**Folding tyre step**

**Who and why**
- Owners and mechanics of pickups, vans and off-road cars cannot reach the engine bay, windscreen or roof from the ground.
- They need a folding step that hangs on a tyre, gives one person a place to stand, and goes back in the vehicle afterwards.

**Fits**
- Tyres marked 225 to 315 mm wide and 680 to 890 mm in outer diameter.
- On any tyre in that range, no more than 30 mm of spare room across its width.
- No changes to the vehicle; set up and adjusted without tools.

**Load**
- Rated 300 lb (136 kg), the Type IA ladder rating that buyers know.
- The user may stand on one foot near either end, or with the toes at the front.
- No lasting bend at 1.5 times the rating.

**Use**
- Standing area at least 480 x 160 mm.
- At least three standing heights, spread over 200 mm or more.
- Sure foothold with wet, muddy boots.
- Lives outdoors and in a load bed: rain, mud, road salt.

**Storage**
- Folded, within 650 x 450 x 130 mm.
- Stays folded while it is carried.
- Mass no more than 6 kg.

**Business**
- 20,000 a year.
- Factory cost no more than 25 euros, for a shop price of about 70 euros.
- Processes and suppliers are open.

## Design

**What one foot does**

300 lb is 1,335 N. I place the sides of the frame 504 mm apart. A foot 186 mm off the middle then puts (252 + 186)/504 = 87 % of the weight on the nearer side, or 1,160 N. That is my load for every piece that comes in pairs. The mass limit is 6 kg, so I set myself a budget of 5.6 kg.

**Hanging on something round**

One post with one hook over the crown would be lightest. But a foot 186 mm off centre twists it with 1,335 x 0.186 = 248 N m, and nothing stops it from rolling round the tyre. So I use a U-shaped hook whose two sides lie on the tread ahead of and behind the crown. Their centres are 504 mm apart, less than the smallest tyre's 680 mm, so the frame cannot drop past it. An upright hangs from each side, and the platform joins the uprights at the bottom.

The user stands outboard and tips the frame. The hook's crossbar catches the inner sidewall and the platform's carriers press on the outer one. The gap between them has to follow the tyre's width, so the hook's legs slide in two sleeves, and each leg has five pin holes 25 mm apart. The gap runs from 232.6 to 332.6 mm. At the widest setting 50.5 mm of each leg is still in its sleeve.

**Steel or aluminium**

With the toes on the front row of teeth, the load acts 218 mm in front of the upright: 1,160 x 0.218 = 253 N m. A 25 x 2.5 mm square tube has a section modulus of about 1,450 mm³, which gives 174 MPa, or 262 MPa at 1.5 times the load. S235 would yield; S355 holds this bending.

Welded aluminium keeps a yield of only some 115 MPa beside the weld, so it would need about 35 x 3 mm tube. The 2.4 m of tube would then weigh 2.5 kg against 3.6. But arm, upright and sleeve lie behind each other when folded, and 10 mm more on each takes the 105 mm package to 135 mm, past the limit. Aluminium also costs more per kilo and to weld. I take steel for the tubes, and have to save its extra mass in the deck.

**Two hinges that must not give way**

The upper bolt sits 27 mm behind the upright's axis, on the tyre's side. The sleeve's nose reaches 36 mm forward of it, over the upright's capped top. The tyre pushes up behind the bolt, at worst at the sleeve's rear end, 156 mm back. The nose then bears on the cap with 1,160 x 156/36 = 5.0 kN, and the bolt takes 6.2 kN. Weight itself holds this hinge open. For storage the hook swings down 90 degrees behind the uprights.

Below, each platform arm has a tail 23 mm long behind its bolt, which rises under a welded ledge. With the toes at the front the ledge takes 1,160 x 174/23 = 8.8 kN and the bolt 9.9 kN. A diagonal stay, fixed 115 mm out and 115 mm up, would see only 2.5 kN. But it stands where the foot goes, adds two pivots a side and has to travel with the platform. The short tail wins, and I pay with a strong bolt and ledge. The platform stops 1.5 degrees above level, to allow for play under load, and folds up 87 degrees.

Neither hinge has a latch. Round each bolt the bracket's or slider's cheek is pressed in to an 18 mm pad, and the lock nut draws the pads onto the tube. At about 900 N a pad and a friction of 0.2, the four pads of a hinge pair hold 4 x 900 x 0.2 x 0.0069 = 5 N m. The platform's own weight asks for about 3.5 N m.

**Changing the height**

A folded slider runs on each upright, and an 8 mm pin holds it in one of three holes 120 mm apart. A friction clamp would be stepless, but it would need a tool or a lever, and it could slip under a user. The slider is a U of 2.5 mm S420 closed by a 4 mm collar plate, with 0.4 mm of play on each side of the upright. The top bracket is a similar U in S355, since its bolt load is lower.

**A deck that bites and drains**

Chequer plate holds mud. I take a 2 mm S355 plank, 533 x 185 mm, with 38 mm flanges. It has 19 rows of three toothed openings, pressed up about 6 mm, with sunk drains between the rows. A 3 mm plank would add about 1 kg; a 35 x 4 mm bar on edge under the middle adds 0.54 kg and halves the deck's span, so I use the bar.

**Making 20,000**

The cost limit points to stock sections and few tools. Uprights, arms and sleeves are sawn from 25 mm square tube and drilled. The hook is 20 mm tube with two bends of 65 mm radius, wide enough for a rotary bender. Hook and arms are S420, uprights and sleeves S355. Brackets and sliders, 40,000 of each a year, earn progressive dies, which ask for one thickness and an even bend radius. Collar plates, ledges, caps and the stiffener all come from 4 mm strip. The plank is punched flat, folded, and its slits pressed open last; its lips are only 9 mm wide so that the tool passes between them.

Pins and pivot bolts share one 8.4 mm hole size. Lock nuts, washers, clevis pins, hairpins and the strap for storage are bought. The pivot bolt is headed to order, because a stock M8 x 45 would carry the hinge on its thread. Frame, hook and platform are powder coated, the sliders zinc plated.

**Putting it together**

First come the weldments: cap and bracket on each upright; collar plate and ledge in each slider; stiffener and arms under the plank, the arms sliding in from its ends. After coating, the sliders go onto the arms and are bolted. The uprights drop into the sliders from above. Sleeves are bolted into the brackets, the hook slides in, and pins and hairpins follow. Last, the nuts are drawn up until each hinge pair takes 5 N m to swing.

**Against the brief**

- Rating, and no lasting bend at 1.5 times: not proved, least of all at the crossbar. Uprights reach 262 MPa and sleeves 221 MPa, under 355, but the tyre also spreads the legs, which lie on slopes of 45 degrees on the smallest one. That push has still to be added. With the toes at the front, the lower bolts bear on the sliders' cheeks and the arms' walls with 372 MPa. In S355 those holes might stretch slightly, so sliders and arms are S420. The top brackets' holes come right up to S235's 235 MPa, and past it with the crossbar's pull added, so the brackets are S355. The sleeves' 2 mm walls bear 290 MPa at the same bolts before that pull; the full sum must be done, and the sleeves made of S420 if it passes 355, as the hook leaves no room for thicker walls. The crossbar is the weak spot. With the platform at its highest, I estimate 250 MPa where the rubber spreads the force, so about 375 MPa at 1.5 times, and more on a hard point. In S355 it might take a slight set, so the hook is S420 too. Its 420 MPa is only 12 % above my estimate, so the crossbar's stress on rubber and on a hard point, and the legs' at their pin holes, have still to be worked out, and the hook's bends tried. The arm tail's open end, the ledge's welds, the collar plate, and the outer slits' ends under a foot on half the deck may also see local peaks. A proof test on a tyre has to settle these.
- Tyre range: met on diameter. The gap spans every width, but the top brackets reach 25.6 mm farther in than the sliders' backs, so square-shouldered tyres are to be tested.
- Spare room: met, 25 mm at most.
- Standing area: met, 533 x 185 mm.
- Heights: met, three over 240 mm.
- No tools, no changes to the vehicle: met; hairpins and pins pull out by hand. Only drawing up worn hinges takes spanners.
- Foothold in mud, and life in salt: to be tested.
- Folded size: met, about 560 x 400 x 105 mm, with the platform at its lowest or middle height. At the highest, the sliders stand in the way of the folding sleeves, so the user has to lower it first.
- Stays folded: to be tested. With the nuts drawn up, 5 N m holds the platform's weight but leaves little for jolts, and the nuts need drawing up again as the pads wear. So a 1 m webbing strap with a cam buckle comes with the step. It goes round deck and crossbar, which takes about 0.76 m at most, and ties platform and hook shut. It is loose, and if the user leaves it off, the toothed deck can swing out against a leg. That hazard stays open: the strap must at least be fastened to the plank for good, and trials must show whether users then close it.
- Mass: missed. Tubes 3.6 kg, plank and stiffener 2.5, the rest 1.0: about 7.1 kg, over both the 6 kg limit and my own budget. Plank and stiffener must become aluminium, the plank 3 mm thick: (2.5 + 1.0) x 2.7/7.85 = 1.2 kg, which brings the step to 5.8 before rivets, strap and coating. These may use up the last 0.2 kg and have to be weighed; pressing the teeth in aluminium, riveting the deck to the arms, insulated against salt, and its strength and cost have to be worked out.
- Cost: not costed. Stock tube, one strip thickness, one hole size and bought pins serve it. The aluminium deck, stronger steel and strap add to it, and 25 euros may not cover them, so the whole step needs suppliers' quotes before release.

The model below still has the steel plank and stiffener, and leaves out the loose strap. The aluminium deck, the strap's fastening, the tests and the quotes hold up its release.

design.py (build123d, millimetres) builds the pieces and their assembly, and ends with product, the parts list, where each made piece names the folder of its shop programs. Its other words: bodies: what moves as one, the first standing still; joins: how the copies of a body hold; joints: a tree, each at 0 in the pose drawn; after: joints that move first; holds_by: the pair that keeps a setting, or hand, or load; flexible: thin and springy; stops: copies that meet at the end of a range; order: each copy with the way it comes from, and how far; show: about six seconds of the product at work; stands: false if it is held, hung or bolted down; mounted: what a wall, door or bench holds; comes_out: pulls right out; carries: the load of its use; yearly: how many are made in a year; spec: the ratings, loads, sizes and flows of such a product.

FILE: design.py
"""Folding tyre step: a hook lies over the tyre, two uprights hang from it, and a serrated platform stands out from them."""
from math import cos, hypot, radians, sin, tan

from build123d import *


SIDES = (-1, 1)

# Stock
TUBE, HOOK_TUBE, TUBE_R = 25, 20, 3
WALL, SLEEVE_WALL = 2.5, 2
SHEET, BEND_R, CORNER_R = 2.5, 3, 2
HOLE = 8.4  # ISO 273 fine: takes an M8 bolt or an 8 mm clevis pin
PLAY = 0.4  # round the upright in its slider, and between each tube and its cheeks
U_INSIDE = TUBE + 2 * PLAY  # of top bracket and slider
U_W = U_INSIDE + 2 * SHEET
PAD_D = 18  # round the pivot hole, each cheek is pressed in; the lock nut draws these pads onto the tube
PAD_PLAY = 0.25  # between each bare pad and its tube until the nut is drawn up: room for both coats and the tube's tolerance
PAD_H = PLAY - PAD_PLAY
GRIP = U_W - 2 * PAD_H  # over both pads
PLATE_T = 4  # strip for collar plates, stop ledges, top caps and the stiffener
FIT_UP = 0.15  # where welded pieces go into each other
SWING_ROOM = 1.5  # between pieces that must not meet

# Bolts, nuts and pins
BOLT_D, BOLT_L, BOLT_PITCH, HEX_AF, HEAD_H = 8, 45, 1.25, 13, 5.3  # M8 with the head of ISO 4014
HEX_D, HEX_CHAMFER, TIP_CHAMFER = 15.2, 1, 0.6  # HEX_D: a head before its flats are trimmed
NUT_H, NUT_HEX_H, NUT_COLLAR_D = 9.5, 6.8, 12.2  # ISO 7040 M8
WASHER_D, WASHER_BORE, WASHER_T = 16, 8.4, 1.6  # ISO 7089 M8
SHANK_L = WASHER_T + GRIP  # plain through both cheeks and the tube; the thread runs out under the nut's washer
PIN_D, PIN_HEAD_D, PIN_HEAD_H, PIN_HOLE = 8, 14, 3, 2  # ISO 2341 B 8
DEPTH_PIN_L, HEIGHT_PIN_L = 32, 40
DEPTH_GRIP, HEIGHT_GRIP = 27, 33  # from under the head to the cross hole: the hairpins leave over 1 of end play
WIRE, CLIP_EYE_R, CLIP_NECK_R, CLIP_EYE_Z, CLIP_LEG = 1.6, 2.6, 1.8, 9.1, 10
CLIP_PULL, PIN_PULL = 20, 45

# Uprights: they stand on y = 0, with the tyre toward +y
SPAN, HEIGHT = 504, 376
UPRIGHT_L = HEIGHT - TUBE - PLATE_T  # without its cap, on which the sleeve's nose bears
PIN_Z, HEIGHT_PITCH, HEIGHTS = 60, 120, 3
UPRIGHT_HOLES = [(0, PIN_Z + k * HEIGHT_PITCH) for k in range(HEIGHTS)]

# Top brackets and sleeves
TOP_Y, TOP_Z = 27, HEIGHT - TUBE / 2  # upper pivot
BRACKET_H, BRACKET_BACK, SLANT_Y, SLANT_Z = 48, 41, 16, 19
BRACKET_WEB = -TUBE / 2 - SHEET
BRACKET_CHEEK = [(BRACKET_BACK, BRACKET_H), (BRACKET_BACK, SLANT_Z), (BRACKET_BACK - SLANT_Y, 0)]
BRACKET_HOLES = [(TOP_Y, BRACKET_H - TUBE / 2)]
NOSE, SLEEVE_L, SLEEVE_PIN = 36, 192, 142  # the nose and the depth pin count from the pivot
SLEEVE_HOLES = [(0, 0), (SLEEVE_PIN, 0)]
DEPTH_PIN_Y = TOP_Y + SLEEVE_PIN

# Hook
HOOK_Y, HOOK_R = 258, 65  # middle of the crossbar, and centre line of the bends
HOOK_END_Y = TOP_Y + BOLT_D / 2 + SWING_ROOM  # pinned at the least depth, its legs end short of the pivot bolts
DEPTH_PITCH, DEPTHS = 25, 5  # for tyres 232 to 332 wide
HOOK_HOLES = [(DEPTH_PIN_Y - k * DEPTH_PITCH, 0) for k in range(DEPTHS)]

# Lower hinge
LOW_Y, LOW_Z = -44, 41  # its pivot
RAKE = 1.5  # the open platform rises so much; under a foot the play of bolts and sliders brings it level
FOLD = 87  # until the arms meet the ledges' front edges, with the teeth still clear of the uprights
TAIL = 23  # of the arm behind the pivot; its end bears under the ledge
OPEN = Pos(0, LOW_Y, LOW_Z) * Rot(-RAKE, 0, 0)  # arms, tread and ledges are placed from here


def arm_top(y):
    """The height of the open arms' upper face, and of the cheeks' edges beside it."""
    return LOW_Z + TUBE / 2 / cos(radians(RAKE)) - (y - LOW_Y) * tan(radians(RAKE))


# Sliders
SLIDER_WEB = TUBE / 2 + PLAY + SHEET
SLIDER_H, SPARE_Z, CHEEK_Y, CHEEK_SLANT = 74, 13, -57, 20
PLATE_W = U_INSIDE - 2 * FIT_UP
PLATE_Y = -TUBE / 2 - PLAY - PLATE_T
STEP_Y = PLATE_Y + CORNER_R  # the collar plate stands proud of the cheeks here, for its fillet welds
SLIDER_CHEEK = [(STEP_Y, SLIDER_H), (STEP_Y, arm_top(STEP_Y)), (CHEEK_Y, arm_top(CHEEK_Y)), (CHEEK_Y, CHEEK_SLANT), (CHEEK_Y + CHEEK_SLANT, 0)]
SLIDER_HOLES = [(0, PIN_Z), (0, SPARE_Z), (LOW_Y, LOW_Z)]
LEDGE_FRONT, LEDGE_BACK = TUBE / 2 * tan(radians(FOLD / 2)), 26.5  # behind the pivot
LEDGE_W = 27  # it lies on the edges of both cheeks, which set its height
TONGUE_W, TONGUE_L = 12, 4  # the ledge's tongue takes the stop's force into a slot of the collar plate
TONGUE_SLOT = PLATE_T + FIT_UP
TONGUE_Z = arm_top(PLATE_Y) + PLATE_T - TONGUE_SLOT / 2
LIFT = HEIGHT - BRACKET_H - SLIDER_H  # until the sliders meet the top brackets

# Platform
TREAD_L, TREAD_W, TREAD_H, TREAD_T, TREAD_R = 533, 185, 38, 2, 2
LIP = 9  # narrow, so that the tool that opens the slits passes between the lips
ARM_DROP = TREAD_H - TREAD_T - TUBE - FIT_UP  # from the deck down to the arms, which slide in over the lip from the plank's ends
TREAD_Y, TREAD_Z = -115, TUBE / 2 + ARM_DROP  # the middle of the deck's top, from the pivot
NOTCH_X = (SPAN - TUBE) / 2 - PLAY  # the rear flange is cut away for the arms from here outward
ARM_BEVEL = 5  # the arm's front end clears the bend of the lip
ARM_FRONT = TREAD_Y - TREAD_W / 2 + TREAD_T + FIT_UP + TUBE / 2 * tan(radians(ARM_BEVEL))
STIFFENER_L, STIFFENER_H = SPAN + TUBE, 35  # on edge under the middle of the deck, between the drains
STIFFENER_END = ARM_DROP - TREAD_T  # its notched ends fill the gap between deck and arms

# Grip pattern: rows of three raised, toothed mouths, with two sunk drains between the rows.
# Each is a slit in the flat sheet whose two rims are bent out along the arcs of a lens.
ROWS, ROW_PITCH, SLIT_PITCH = 19, 27.5, 59  # no drains outside the last rows, so that the tread ends in whole, flat sheet
SLIT_L, SLIT_W, EYE_D, TEETH, TOOTH_H = 42, 2, 6, 7, 1.5  # SLIT_L: from eye to eye
LENS_L, MOUTH_W, DRAIN_W = 50, 18, 14.5  # at the rims' feet
RIM_SLOPE, RIM_R = 60, 1  # S355MC bends round half its thickness; the rims' edges stretch 13 % at most
ROW_X = [(k - (ROWS - 1) / 2) * ROW_PITCH for k in range(ROWS)]
MOUTH_Y, DRAIN_Y = (-SLIT_PITCH, 0, SLIT_PITCH), (-SLIT_PITCH / 2, SLIT_PITCH / 2)
TOOTHED = [(SLIT_W / 2 + k % 2 * TOOTH_H, (k / TEETH - 1) * (SLIT_L - EYE_D / 2) / 2) for k in range(2 * TEETH + 1)]  # one edge of a slit
PLAIN = [TOOTHED[0], (SLIT_W / 2, 0), TOOTHED[-1]]
RAISED = [Pos(0, y, -TREAD_T / 2) for y in MOUTH_Y]
SUNK = {s: [Pos(s * ROW_PITCH / 2, y, -TREAD_T / 2) * Rot(0, 180, 0) for y in DRAIN_Y] for s in SIDES}  # left and right of a row
MOUTHS, DRAINS = (RAISED, MOUTH_W, TOOTHED, Polyline), {s: (SUNK[s], DRAIN_W, PLAIN, ThreePointArc) for s in SIDES}

ON_FACE, UNDER_FACE = (Align.CENTER, Align.CENTER, Align.MIN), (Align.CENTER, Align.CENTER, Align.MAX)


def tube_section(size, wall=WALL):
    with BuildSketch() as section:
        RectangleRounded(size, size, TUBE_R)
        RectangleRounded(size - 2 * wall, size - 2 * wall, TUBE_R - wall, mode=Mode.SUBTRACT)
    return section.sketch


def cross_holes(places):
    """Holes along x, at each (y, z), through the piece that is being built."""
    with BuildSketch(Plane.YZ) as holes:
        with Locations(*places):
            Circle(HOLE / 2)
    extrude(holes.sketch, SPAN, both=True, mode=Mode.SUBTRACT)


def make_upright():
    with BuildPart() as upright:
        extrude(tube_section(TUBE), UPRIGHT_L)
        cross_holes(UPRIGHT_HOLES)
    return upright.part


def make_sleeve():
    with BuildPart() as sleeve:
        extrude(Plane.XZ.offset(NOSE) * tube_section(TUBE, SLEEVE_WALL), -SLEEVE_L)
        cross_holes(SLEEVE_HOLES)
    return sleeve.part


def make_arm():
    with BuildPart() as arm:
        extrude(Plane.XZ.offset(-TAIL) * tube_section(TUBE), TAIL - ARM_FRONT + TUBE)
        split(bisect_by=Plane((0, ARM_FRONT, 0), z_dir=(0, 1, tan(radians(ARM_BEVEL)))))
        cross_holes([(0, 0)])
    return arm.part


def make_cap():
    """It closes an upright's top, and takes the force of the upper hinge's stop."""
    with BuildPart() as cap:
        with BuildSketch():
            RectangleRounded(TUBE, TUBE, TUBE_R)
        extrude(amount=PLATE_T)
    return cap.part


def make_hook():
    x = SPAN / 2
    with BuildPart() as hook:
        with BuildLine() as path:
            FilletPolyline((-x, HOOK_END_Y), (-x, HOOK_Y), (x, HOOK_Y), (x, HOOK_END_Y), radius=HOOK_R)
        sweep(Pos(-x, HOOK_END_Y) * (Plane.XZ * tube_section(HOOK_TUBE)), path.line)
        cross_holes(HOOK_HOLES)
    return hook.part


def folded_u(web_y, cheek, holes):
    """Sheet folded to a U: the web's outside lies at web_y, and both cheeks have this outline and these holes, the pivot's last."""
    depth = 2 * (cheek[2][0] - web_y)
    with BuildPart() as u:
        with BuildSketch(Plane.YZ) as side:
            Polygon((web_y, cheek[0][1]), *cheek, (web_y, 0), align=None)
            fillet(side.vertices().filter_by(lambda v: abs(v.X - web_y) > SHEET), CORNER_R)
        extrude(amount=U_W / 2, both=True)
        with BuildSketch():
            with Locations((0, web_y + depth)):
                RectangleRounded(U_W, 2 * abs(depth), BEND_R + SHEET)
                RectangleRounded(U_INSIDE, 2 * (abs(depth) - SHEET), BEND_R, mode=Mode.SUBTRACT)
        extrude(amount=cheek[0][1], mode=Mode.INTERSECT)
        for face, mode in ((U_INSIDE / 2, Mode.ADD), (U_W / 2, Mode.SUBTRACT)):
            with Locations(*[Plane((s * face, *holes[-1]), z_dir=(-s, 0, 0)) for s in SIDES]):
                Cone(PAD_D / 2 + PAD_H, PAD_D / 2, PAD_H, align=ON_FACE, mode=mode)
        cross_holes(holes)
    return u.part


def make_top_bracket():
    return folded_u(BRACKET_WEB, BRACKET_CHEEK, BRACKET_HOLES)


def make_slider():
    return folded_u(SLIDER_WEB, SLIDER_CHEEK, SLIDER_HOLES)


def make_collar_plate():
    with BuildPart() as plate:
        with BuildSketch():
            Rectangle(SLIDER_H, PLATE_W)  # it closes the collar down to the slider's foot
            with Locations((TONGUE_Z - SLIDER_H / 2, 0)):
                SlotCenterToCenter(TONGUE_W, TONGUE_SLOT, rotation=90, mode=Mode.SUBTRACT)
        extrude(amount=PLATE_T)
    return plate.part


def make_stop_ledge():
    with BuildPart() as ledge:
        with BuildSketch():
            Rectangle(LEDGE_W, LEDGE_BACK - LEDGE_FRONT, align=(Align.CENTER, Align.MAX))
            Rectangle(TONGUE_W, TONGUE_L, align=(Align.CENTER, Align.MIN))
        extrude(amount=PLATE_T)
    return ledge.part


def slit(edge):
    """An opening as it is punched in the flat, with a round eye at each end."""
    with BuildSketch() as opening:
        Polygon(*edge, *[(-x, -y) for x, y in edge], align=None)
        with GridLocations(0, SLIT_L, 1, 2):
            Circle(EYE_D / 2)
    return opening.sketch


def lens_r(width):
    return (LENS_L**2 + width**2) / (4 * width)


def lens(width, face):
    """The room under the upper (1) or lower (-1) face of two rims that lean toward each other; z = 0 is the sheet's middle."""
    centre, z, bend_r = (width / 2 - lens_r(width), 0), face * TREAD_T / 2, RIM_R + TREAD_T / 2
    foot = lens_r(width) + bend_r * tan(radians(RIM_SLOPE / 2))
    with BuildPart() as room:
        with BuildSketch(Plane(centre, x_dir=(0, -1, 0), z_dir=(-1, 0, 0))):
            with BuildLine():
                bend = JernArc((foot, z), (-1, 0), bend_r - z, -RIM_SLOPE)
                top = PolarLine(bend @ 1, width / 2 + z, 180 - RIM_SLOPE, length_mode=LengthMode.VERTICAL) @ 1
                Polyline(top, (0, top.Y), (0, z - TREAD_T / 2), (foot, z - TREAD_T / 2), bend @ 0)
            make_face()
        revolve(axis=Axis(centre, (0, 0, 1)), revolution_arc=180)
        split(bisect_by=Plane.YZ)
        mirror(about=Plane.YZ)
    return room.part


def rims(width, edge, line):
    """The outside of two rims, each as long up its slope as it was in the flat, from the lens to the slit's edge."""
    radius, slope, crest = lens_r(width), radians(RIM_SLOPE), []
    for x, y in edge:
        rise = radius - hypot(radius - width / 2 + x, y)
        crest.append((y * (radius - rise * cos(slope)) / (radius - rise), rise * sin(slope)))
    with BuildPart() as outside:
        with BuildSketch(Plane.YZ):
            with BuildLine():
                line(*crest)
                Polyline(crest[-1], (LENS_L / 2 + EYE_D, 0), (-LENS_L / 2 - EYE_D, 0), crest[0])
            make_face()
        extrude(amount=width, both=True)
        add(lens(width, 1), mode=Mode.INTERSECT)
    return outside.part


def plank_row(*openings):
    """One pitch of the plank, from the middle of one pair of drains to the next."""
    with BuildPart() as row:
        with BuildSketch(Plane.YZ):
            with Locations((0, -TREAD_H / 2)):
                RectangleRounded(TREAD_W, TREAD_H, TREAD_R + TREAD_T)
                RectangleRounded(TREAD_W - 2 * TREAD_T, TREAD_H - 2 * TREAD_T, TREAD_R, mode=Mode.SUBTRACT)
            with Locations((0, -TREAD_H)):
                Rectangle(TREAD_W - 2 * LIP, TREAD_H, mode=Mode.SUBTRACT)
        extrude(amount=ROW_PITCH, both=True)
        for places, width, edge, line in openings:
            outside, room, slot = rims(width, edge, line), lens(width, -1), extrude(slit(edge), ARM_DROP, both=True, mode=Mode.PRIVATE)
            with Locations(*places):
                add(outside)
                add([room, slot], mode=Mode.SUBTRACT)
        Box(ROW_PITCH, TREAD_L, TREAD_L, mode=Mode.INTERSECT)
    return row.part


def make_tread():
    row, margin = plank_row(MOUTHS, *DRAINS.values()), plank_row()
    with BuildPart() as scrap:
        with Locations((TREAD_L / 2, 0)):
            Box(2 * ROW_PITCH, TREAD_L, TREAD_L, align=(Align.MIN, Align.CENTER, Align.CENTER))
        with Locations((NOTCH_X, TREAD_W / 2, -ARM_DROP)):
            Box(2 * ROW_PITCH, 4 * LIP, 2 * TREAD_H, align=(Align.MIN, Align.CENTER, Align.MAX))
        mirror(about=Plane.YZ)
    rows = [row.translate((x, 0), transform=True) for x in ROW_X[1:-1]]
    ends = [plank_row(MOUTHS, DRAINS[-s]).translate((s * ROW_X[-1], 0), transform=True) for s in SIDES]
    ends += [margin.translate((s * (ROW_X[-1] + ROW_PITCH), 0), transform=True) for s in SIDES]
    return rows[0].fuse(*rows[1:], *[end - scrap.part for end in ends], glue=True)


def make_stiffener():
    """It halves the span of the slit deck, and lies on both arms."""
    with BuildPart() as stiffener:
        with BuildSketch():
            Rectangle(STIFFENER_L, STIFFENER_H)
            with Locations(*[(s * (NOTCH_X + TUBE), -STIFFENER_END) for s in SIDES]):
                RectangleRounded(2 * TUBE, STIFFENER_H, CORNER_R, mode=Mode.SUBTRACT)
        extrude(amount=PLATE_T)
    return stiffener.part


def hexagon(height):
    with BuildPart() as prism:
        with BuildSketch():
            RegularPolygon(HEX_AF / 2, 6, major_radius=False)
        extrude(amount=height)
        rim = Cylinder(HEX_D / 2, height, align=ON_FACE, mode=Mode.PRIVATE)
        add(rim.chamfer(HEX_CHAMFER, None, rim.edges().filter_by(GeomType.CIRCLE)), mode=Mode.INTERSECT)
    return prism.part


def make_pivot_bolt():
    with BuildPart() as bolt:
        Cylinder(BOLT_D / 2, BOLT_L, align=UNDER_FACE)
        chamfer(bolt.edges().sort_by(Axis.Z)[0], TIP_CHAMFER)
        add(hexagon(HEAD_H))
    return bolt.part


def make_lock_nut():
    with BuildPart() as nut:
        Cylinder(NUT_COLLAR_D / 2, NUT_H, align=ON_FACE)
        fillet(nut.edges().sort_by(Axis.Z)[-1], 1)
        add(hexagon(NUT_HEX_H))
        Hole(BOLT_D / 2)
    return nut.part


def make_washer():
    with BuildPart() as washer:
        Cylinder(WASHER_D / 2, WASHER_T, align=ON_FACE)
        Hole(WASHER_BORE / 2)
    return washer.part


def make_pin(length, grip):
    with BuildPart() as pin:
        Cylinder(PIN_HEAD_D / 2, PIN_HEAD_H, align=ON_FACE)
        Cylinder(PIN_D / 2, length, align=UNDER_FACE)
        chamfer([pin.edges().sort_by(Axis.Z)[k] for k in (0, -1)], 1)
        with Locations((0, 0, -grip)):
            Cylinder(PIN_HOLE / 2, PIN_HEAD_D, rotation=(0, 90, 0), mode=Mode.SUBTRACT)
    return pin.part


def make_hairpin():
    """Its straight leg goes through the pin at the origin, and its wavy leg springs over the pin's side."""
    with BuildPart() as clip:
        with BuildLine() as path:
            wire = Line((0, -CLIP_LEG), (0, CLIP_EYE_Z))
            for radius, angle in ((CLIP_EYE_R, 248), (CLIP_NECK_R, -118), ((PIN_D + WIRE) / 2, 80), (CLIP_NECK_R, -60)):
                wire = JernArc(wire @ 1, wire % 1, radius, angle)
            Line(wire @ 1, wire @ 1 + (wire % 1) * CLIP_EYE_R)
        with BuildSketch(Plane.XZ.offset(CLIP_LEG)):
            Circle(WIRE / 2)
        sweep(path=path.line)
    return clip.part


def across(side, out, y, z, way):
    """A place on the left (-1) or right (1) side, out from the middle of its tubes, whose z points outward (1) or inward (-1)."""
    return Pos(side * (SPAN / 2 + out), y, z) * Rot(0, 90 * side * way, 0)


PIVOTS = [(s, y, z, head) for y, z, head in ((TOP_Y, TOP_Z, -1), (LOW_Y, LOW_Z, 1)) for s in SIDES]  # upper heads inside, lower heads outside
DEPTH_CLIP_X, HEIGHT_CLIP_X = (SPAN - TUBE) / 2 + DEPTH_GRIP, (SPAN - U_W) / 2 + HEIGHT_GRIP
if __name__ == "__main__":
    upright, bracket, sleeve, arm = make_upright(), make_top_bracket(), make_sleeve(), make_arm()
    slider, plate, ledge, cap = make_slider(), make_collar_plate(), make_stop_ledge(), make_cap()
    bolt, nut, washer = make_pivot_bolt(), make_lock_nut(), make_washer()
    depth_pin, height_pin, hairpin = make_pin(DEPTH_PIN_L, DEPTH_GRIP), make_pin(HEIGHT_PIN_L, HEIGHT_GRIP), make_hairpin()
    assembly = Compound(children=[
        *[Pos(s * SPAN / 2, 0, 0) * upright for s in SIDES],  # Upright
        *[Pos(s * SPAN / 2, 0, UPRIGHT_L) * cap for s in SIDES],  # Top cap
        *[Pos(s * SPAN / 2, 0, HEIGHT - BRACKET_H) * bracket for s in SIDES],  # Top bracket
        *[Pos(s * SPAN / 2, TOP_Y, TOP_Z) * sleeve for s in SIDES],  # Sleeve
        Pos(0, 0, TOP_Z) * make_hook(),  # Hook-1
        *[Pos(s * SPAN / 2, 0, 0) * slider for s in SIDES],  # Slider
        *[Plane((s * SPAN / 2, PLATE_Y, SLIDER_H / 2), x_dir=(0, 0, 1), z_dir=(0, 1, 0)).location * plate for s in SIDES],  # Collar plate
        *[OPEN * Pos(s * SPAN / 2, LEDGE_BACK, TUBE / 2) * ledge for s in SIDES],  # Stop ledge
        *[OPEN * Pos(s * SPAN / 2, 0, 0) * arm for s in SIDES],  # Arm
        OPEN * Pos(0, TREAD_Y, TREAD_Z) * make_tread(),  # Tread-1
        OPEN * Pos(0, TREAD_Y + PLATE_T / 2, TREAD_Z - TREAD_T - STIFFENER_H / 2) * Rot(90, 0, 0) * make_stiffener(),  # Stiffener-1
        *[across(s, head * (GRIP / 2 + WASHER_T), y, z, head) * bolt for s, y, z, head in PIVOTS],  # Pivot bolt
        *[across(s, -head * (GRIP / 2 + WASHER_T), y, z, -head) * nut for s, y, z, head in PIVOTS],  # Lock nut
        *[across(s, way * GRIP / 2, y, z, way) * washer for s, y, z, head in PIVOTS for way in (head, -head)],  # Washer
        *[across(s, -TUBE / 2, DEPTH_PIN_Y, TOP_Z, -1) * depth_pin for s in SIDES],  # Depth pin
        *[across(s, -U_W / 2, 0, PIN_Z, -1) * height_pin for s in SIDES],  # Height pin
        *[Pos(s * DEPTH_CLIP_X, DEPTH_PIN_Y, TOP_Z) * Plane.YZ.location * hairpin for s in SIDES],  # Hairpin
        *[Pos(s * HEIGHT_CLIP_X, 0, PIN_Z) * Plane.YZ.location * hairpin for s in SIDES],  # Hairpin
    ])


def both(*names):
    return [f"{name}-{k}" for name in names for k in (1, 2)]


def fasteners(k):
    """Of pivot k, from the head to the nut."""
    return [f"Pivot bolt-{k}", f"Washer-{2 * k - 1}", f"Washer-{2 * k}", f"Lock nut-{k}"]


def put(copy, way, travel):
    return {"put": [copy], "from": way, "travel": travel}


def bolted(k, head):
    """The head lies toward +x (1) or -x (-1)."""
    bolt, head_washer, nut_washer, nut = fasteners(k)
    return [put(head_washer, [head, 0, 0], 10), put(bolt, [head, 0, 0], BOLT_L + 5), put(nut_washer, [-head, 0, 0], 20), put(nut, [-head, 0, 0], 20)]

# Each pin: its copy, its hairpin, the body that it sits in, its side and the place of its cross hole
PINS = {
    "left depth": ("Depth pin-1", "Hairpin-1", "sleeves", -1, [-DEPTH_CLIP_X, DEPTH_PIN_Y, TOP_Z]),
    "right depth": ("Depth pin-2", "Hairpin-2", "sleeves", 1, [DEPTH_CLIP_X, DEPTH_PIN_Y, TOP_Z]),
    "left height": ("Height pin-1", "Hairpin-3", "sliders", -1, [-HEIGHT_CLIP_X, 0, PIN_Z]),
    "right height": ("Height pin-2", "Hairpin-4", "sliders", 1, [HEIGHT_CLIP_X, 0, PIN_Z]),
}
LEFT_RIGHT, UP, BACK, FRONT = ((1, -1), (2, 1)), [0, 0, 1], [0, 1, 0], [0, -1, 0]


def pulled(part, by, kind=""):
    return {f"{name} {part}": by for name in PINS if name.endswith(kind)}


BOLT_STEEL = "bolt steel 23MnB4"
STRONG_STEEL = "structural steel S420"  # S420MH tube and S420MC strip, for the hook and where the lower bolts bear
STEEL = "structural steel S355"  # S355J2H tube, and strip of the cold-forming grade S355MC
RATED, FOOT_X = 1335, 186  # 136 kg, also on one foot near the tread's end
WELDS = [  # MIG, in fixtures that locate on the pivot holes
    ("Top cap", "Upright"),  # tacks, dressed flush; the cap is only pressed
    ("Top bracket", "Upright"),  # round the bracket's foot, and up both rear corners of the tube
    ("Collar plate", "Slider"),  # round a sizing mandrel; above the ledge and at the foot, clear of the tail's swing
    ("Stop ledge", "Slider"),  # a fillet on each cheek's edge
    ("Stop ledge", "Collar plate"),  # a fillet across the top
]

product = {
    "name": "Folding tyre step",
    "yearly": 20000,
    "pieces": {
        "Upright": {"folder": "upright", "material": STEEL, "finish": "silver paint"},
        "Top bracket": {"folder": "top_bracket", "material": STEEL, "finish": "silver paint"},
        "Sleeve": {"folder": "sleeve", "material": STEEL, "finish": "silver paint"},
        "Hook": {"folder": "hook", "material": STRONG_STEEL, "finish": "silver paint"},
        "Slider": {"folder": "slider", "material": STRONG_STEEL, "finish": "zinc steel"},
        "Collar plate": {"folder": "collar_plate", "material": STEEL, "finish": "zinc steel"},
        "Stop ledge": {"folder": "stop_ledge", "material": STEEL, "finish": "zinc steel"},
        "Arm": {"folder": "arm", "material": STRONG_STEEL, "finish": "black paint"},
        "Top cap": {"folder": "cap", "material": STEEL, "finish": "silver paint"},
        "Tread": {"folder": "tread", "material": STEEL, "finish": "black paint"},
        "Stiffener": {"folder": "stiffener", "material": STEEL, "finish": "black paint"},
        # Class 10.9, headed to this drawing: a stock M8x45 has too short a shank, and would carry the hinge on its thread
        "Pivot bolt": {"folder": "pivot_bolt", "material": BOLT_STEEL, "finish": "zinc steel",
                       "threads": [{"male": True, "d": BOLT_D, "pitch": BOLT_PITCH, "from": [0, 0, -SHANK_L], "to": [0, 0, -BOLT_L]}]},
        "Lock nut": {"bought": "nylon-insert lock nut ISO 7040 M8, class 10", "material": "steel", "finish": "zinc steel",
                     "threads": [{"male": False, "d": BOLT_D, "pitch": BOLT_PITCH, "from": [0, 0, 0], "to": [0, 0, NUT_HEX_H]}]},
        "Washer": {"bought": "ISO7089 M8", "finish": "zinc steel"},
        "Depth pin": {"bought": "clevis pin ISO 2341 B 8x32, cross hole at 27", "material": "steel", "finish": "zinc steel"},
        "Height pin": {"bought": "clevis pin ISO 2341 B 8x40, cross hole at 33", "material": "steel", "finish": "zinc steel"},
        "Hairpin": {"bought": "hairpin clip 1.6x22 for 8 mm pins", "material": "spring steel", "finish": "zinc steel", "flexible": True},
    },
    "bodies": {
        "frame": both("Upright", "Top cap", "Top bracket") + fasteners(1) + fasteners(2),
        "sleeves": both("Sleeve"),
        "hook": ["Hook-1"],
        "sliders": both("Slider", "Collar plate", "Stop ledge") + fasteners(3) + fasteners(4),
        "platform": ["Tread-1", "Stiffener-1", *both("Arm")],
        **{f"{name} pin": [pin] for name, (pin, *_) in PINS.items()},
        **{f"{name} clip": [clip] for name, (_, clip, *_) in PINS.items()},
    },
    "joins": [
        *[[f"{a}-{k}", f"{b}-{k}", "weld"] for k in (1, 2) for a, b in WELDS],
        *[[arm, "Tread-1", "weld"] for arm in both("Arm")],  # to the front flange, its lip and both edges of the notch
        *[["Stiffener-1", other, "weld"] for other in ("Tread-1", *both("Arm"))],  # stitches on the deck after every third row, and a fillet down each arm's inner face
    ],
    "joints": [
        # The lock nuts draw the cheeks' pads onto the tubes until each hinge takes 5 N m to swing, which holds the folded platform's weight; a loose strap ties it shut, and in use both lie on their stops
        {"name": "hook fold", "type": "hinge", "on": "frame", "moves": "sleeves", "at": [0, TOP_Y, TOP_Z], "axis": [-1, 0, 0], "range": [0, 90], "holds_by": ["Top bracket-1", "Sleeve-1"]},
        {"name": "depth", "type": "slide", "on": "sleeves", "moves": "hook", "at": [0, DEPTH_PIN_Y, TOP_Z], "axis": BACK, "range": [-SWING_ROOM, (DEPTHS - 1) * DEPTH_PITCH], "comes_out": True,
         "after": pulled("clip", CLIP_PULL, "depth") | pulled("pin", PIN_PULL, "depth"), "holds_by": ["Depth pin-1", "Hook-1"]},
        {"name": "height", "type": "slide", "on": "frame", "moves": "sliders", "at": [0, 0, PIN_Z], "axis": UP, "range": [0, LIFT], "comes_out": True,
         "after": pulled("clip", CLIP_PULL, "height") | pulled("pin", PIN_PULL, "height"), "holds_by": ["Height pin-1", "Upright-1"]},
        {"name": "platform fold", "type": "hinge", "on": "sliders", "moves": "platform", "at": [0, LOW_Y, LOW_Z], "axis": [-1, 0, 0], "range": [0, FOLD], "holds_by": ["Slider-1", "Arm-1"]},
        *[{"name": f"{name} pin", "type": "slide", "on": body, "moves": f"{name} pin", "at": at, "axis": [-s, 0, 0], "range": [0, PIN_PULL], "comes_out": True,
           "after": {f"{name} clip": CLIP_PULL}, "holds_by": [clip, pin]} for name, (pin, clip, body, s, at) in PINS.items()],
        # A hairpin runs in its pin's cross hole, and its wavy leg springs 0.9 over the pin; pulled hairpins and pins are in the user's hand
        *[{"name": f"{name} clip", "type": "slide", "on": body, "moves": f"{name} clip", "at": at, "axis": UP, "range": [0, CLIP_PULL], "comes_out": True,
           "holds_by": [clip, pin]} for name, (pin, clip, body, s, at) in PINS.items()],
    ],
    "stops": [
        {"joint": "hook fold", "at": 0, "between": ["Sleeve-1", "Top cap-1"]},
        {"joint": "platform fold", "at": 0, "between": ["Arm-1", "Stop ledge-1"]},
        {"joint": "platform fold", "at": FOLD, "between": ["Arm-1", "Stop ledge-1"]},
        {"joint": "depth", "at": -SWING_ROOM, "between": ["Hook-1", "Pivot bolt-1"]},
        {"joint": "height", "at": LIFT, "between": ["Slider-1", "Top bracket-1"]},
    ],
    "order": [
        {"group": "platform", "steps": [{"put": ["Tread-1"]}, put("Stiffener-1", [0, 0, -1], TREAD_H + 5), *[put(f"Arm-{k}", [s, 0, 0], 30) for k, s in LEFT_RIGHT]]},
        *[{"group": f"slider {k}", "steps": [{"put": [f"Slider-{k}"]}, put(f"Collar plate-{k}", UP, SLIDER_H + 5), put(f"Stop ledge-{k}", [0, -1, tan(radians(RAKE))], 50)]} for k in (1, 2)],
        *[{"group": f"leg {k}", "steps": [{"put": [f"Upright-{k}"]}, put(f"Top cap-{k}", UP, 10), put(f"Top bracket-{k}", FRONT, 60)]} for k in (1, 2)],
        {"put": ["@platform"]},
        *[step for k, s in LEFT_RIGHT for step in (put(f"@slider {k}", BACK, 50), *bolted(k + 2, s), put(f"@leg {k}", UP, 90), put(f"Sleeve-{k}", UP, 35), *bolted(k, -s))],
        put("Hook-1", BACK, 150),
        *[step for pin, clip, _, s, *_ in PINS.values() for step in (put(pin, [-s, 0, 0], PIN_PULL), put(clip, UP, CLIP_PULL))],
    ],
    "show": [
        {"move": {"hook fold": 90, "platform fold": FOLD}, "seconds": 1.3},
        {"move": {"hook fold": 0, "platform fold": 0}, "seconds": 1.3},
        {"move": pulled("clip", CLIP_PULL), "seconds": 0.4},
        {"move": pulled("pin", PIN_PULL), "seconds": 0.5},
        {"move": {"depth": (DEPTHS - 1) * DEPTH_PITCH, "height": HEIGHT_PITCH}, "seconds": 1.6},
        {"move": pulled("pin", 0), "seconds": 0.5},
        {"move": pulled("clip", 0), "seconds": 0.4},
    ],
    "carries": [{"on": ["Tread-1"], "newtons": RATED}],
    "stands": False,
    # The step hangs by its sleeves, which lie on the tyre's tread; crossbar and sliders only lean on the sidewalls
    "mounted": both("Sleeve"),
    "spec": {"grams": 5600, "loads": [{"on": "Tread-1", "newtons": RATED, "way": [0, 0, -1], "at": list((OPEN * Pos(FOOT_X, TREAD_Y, TREAD_Z)).position)}]},
}
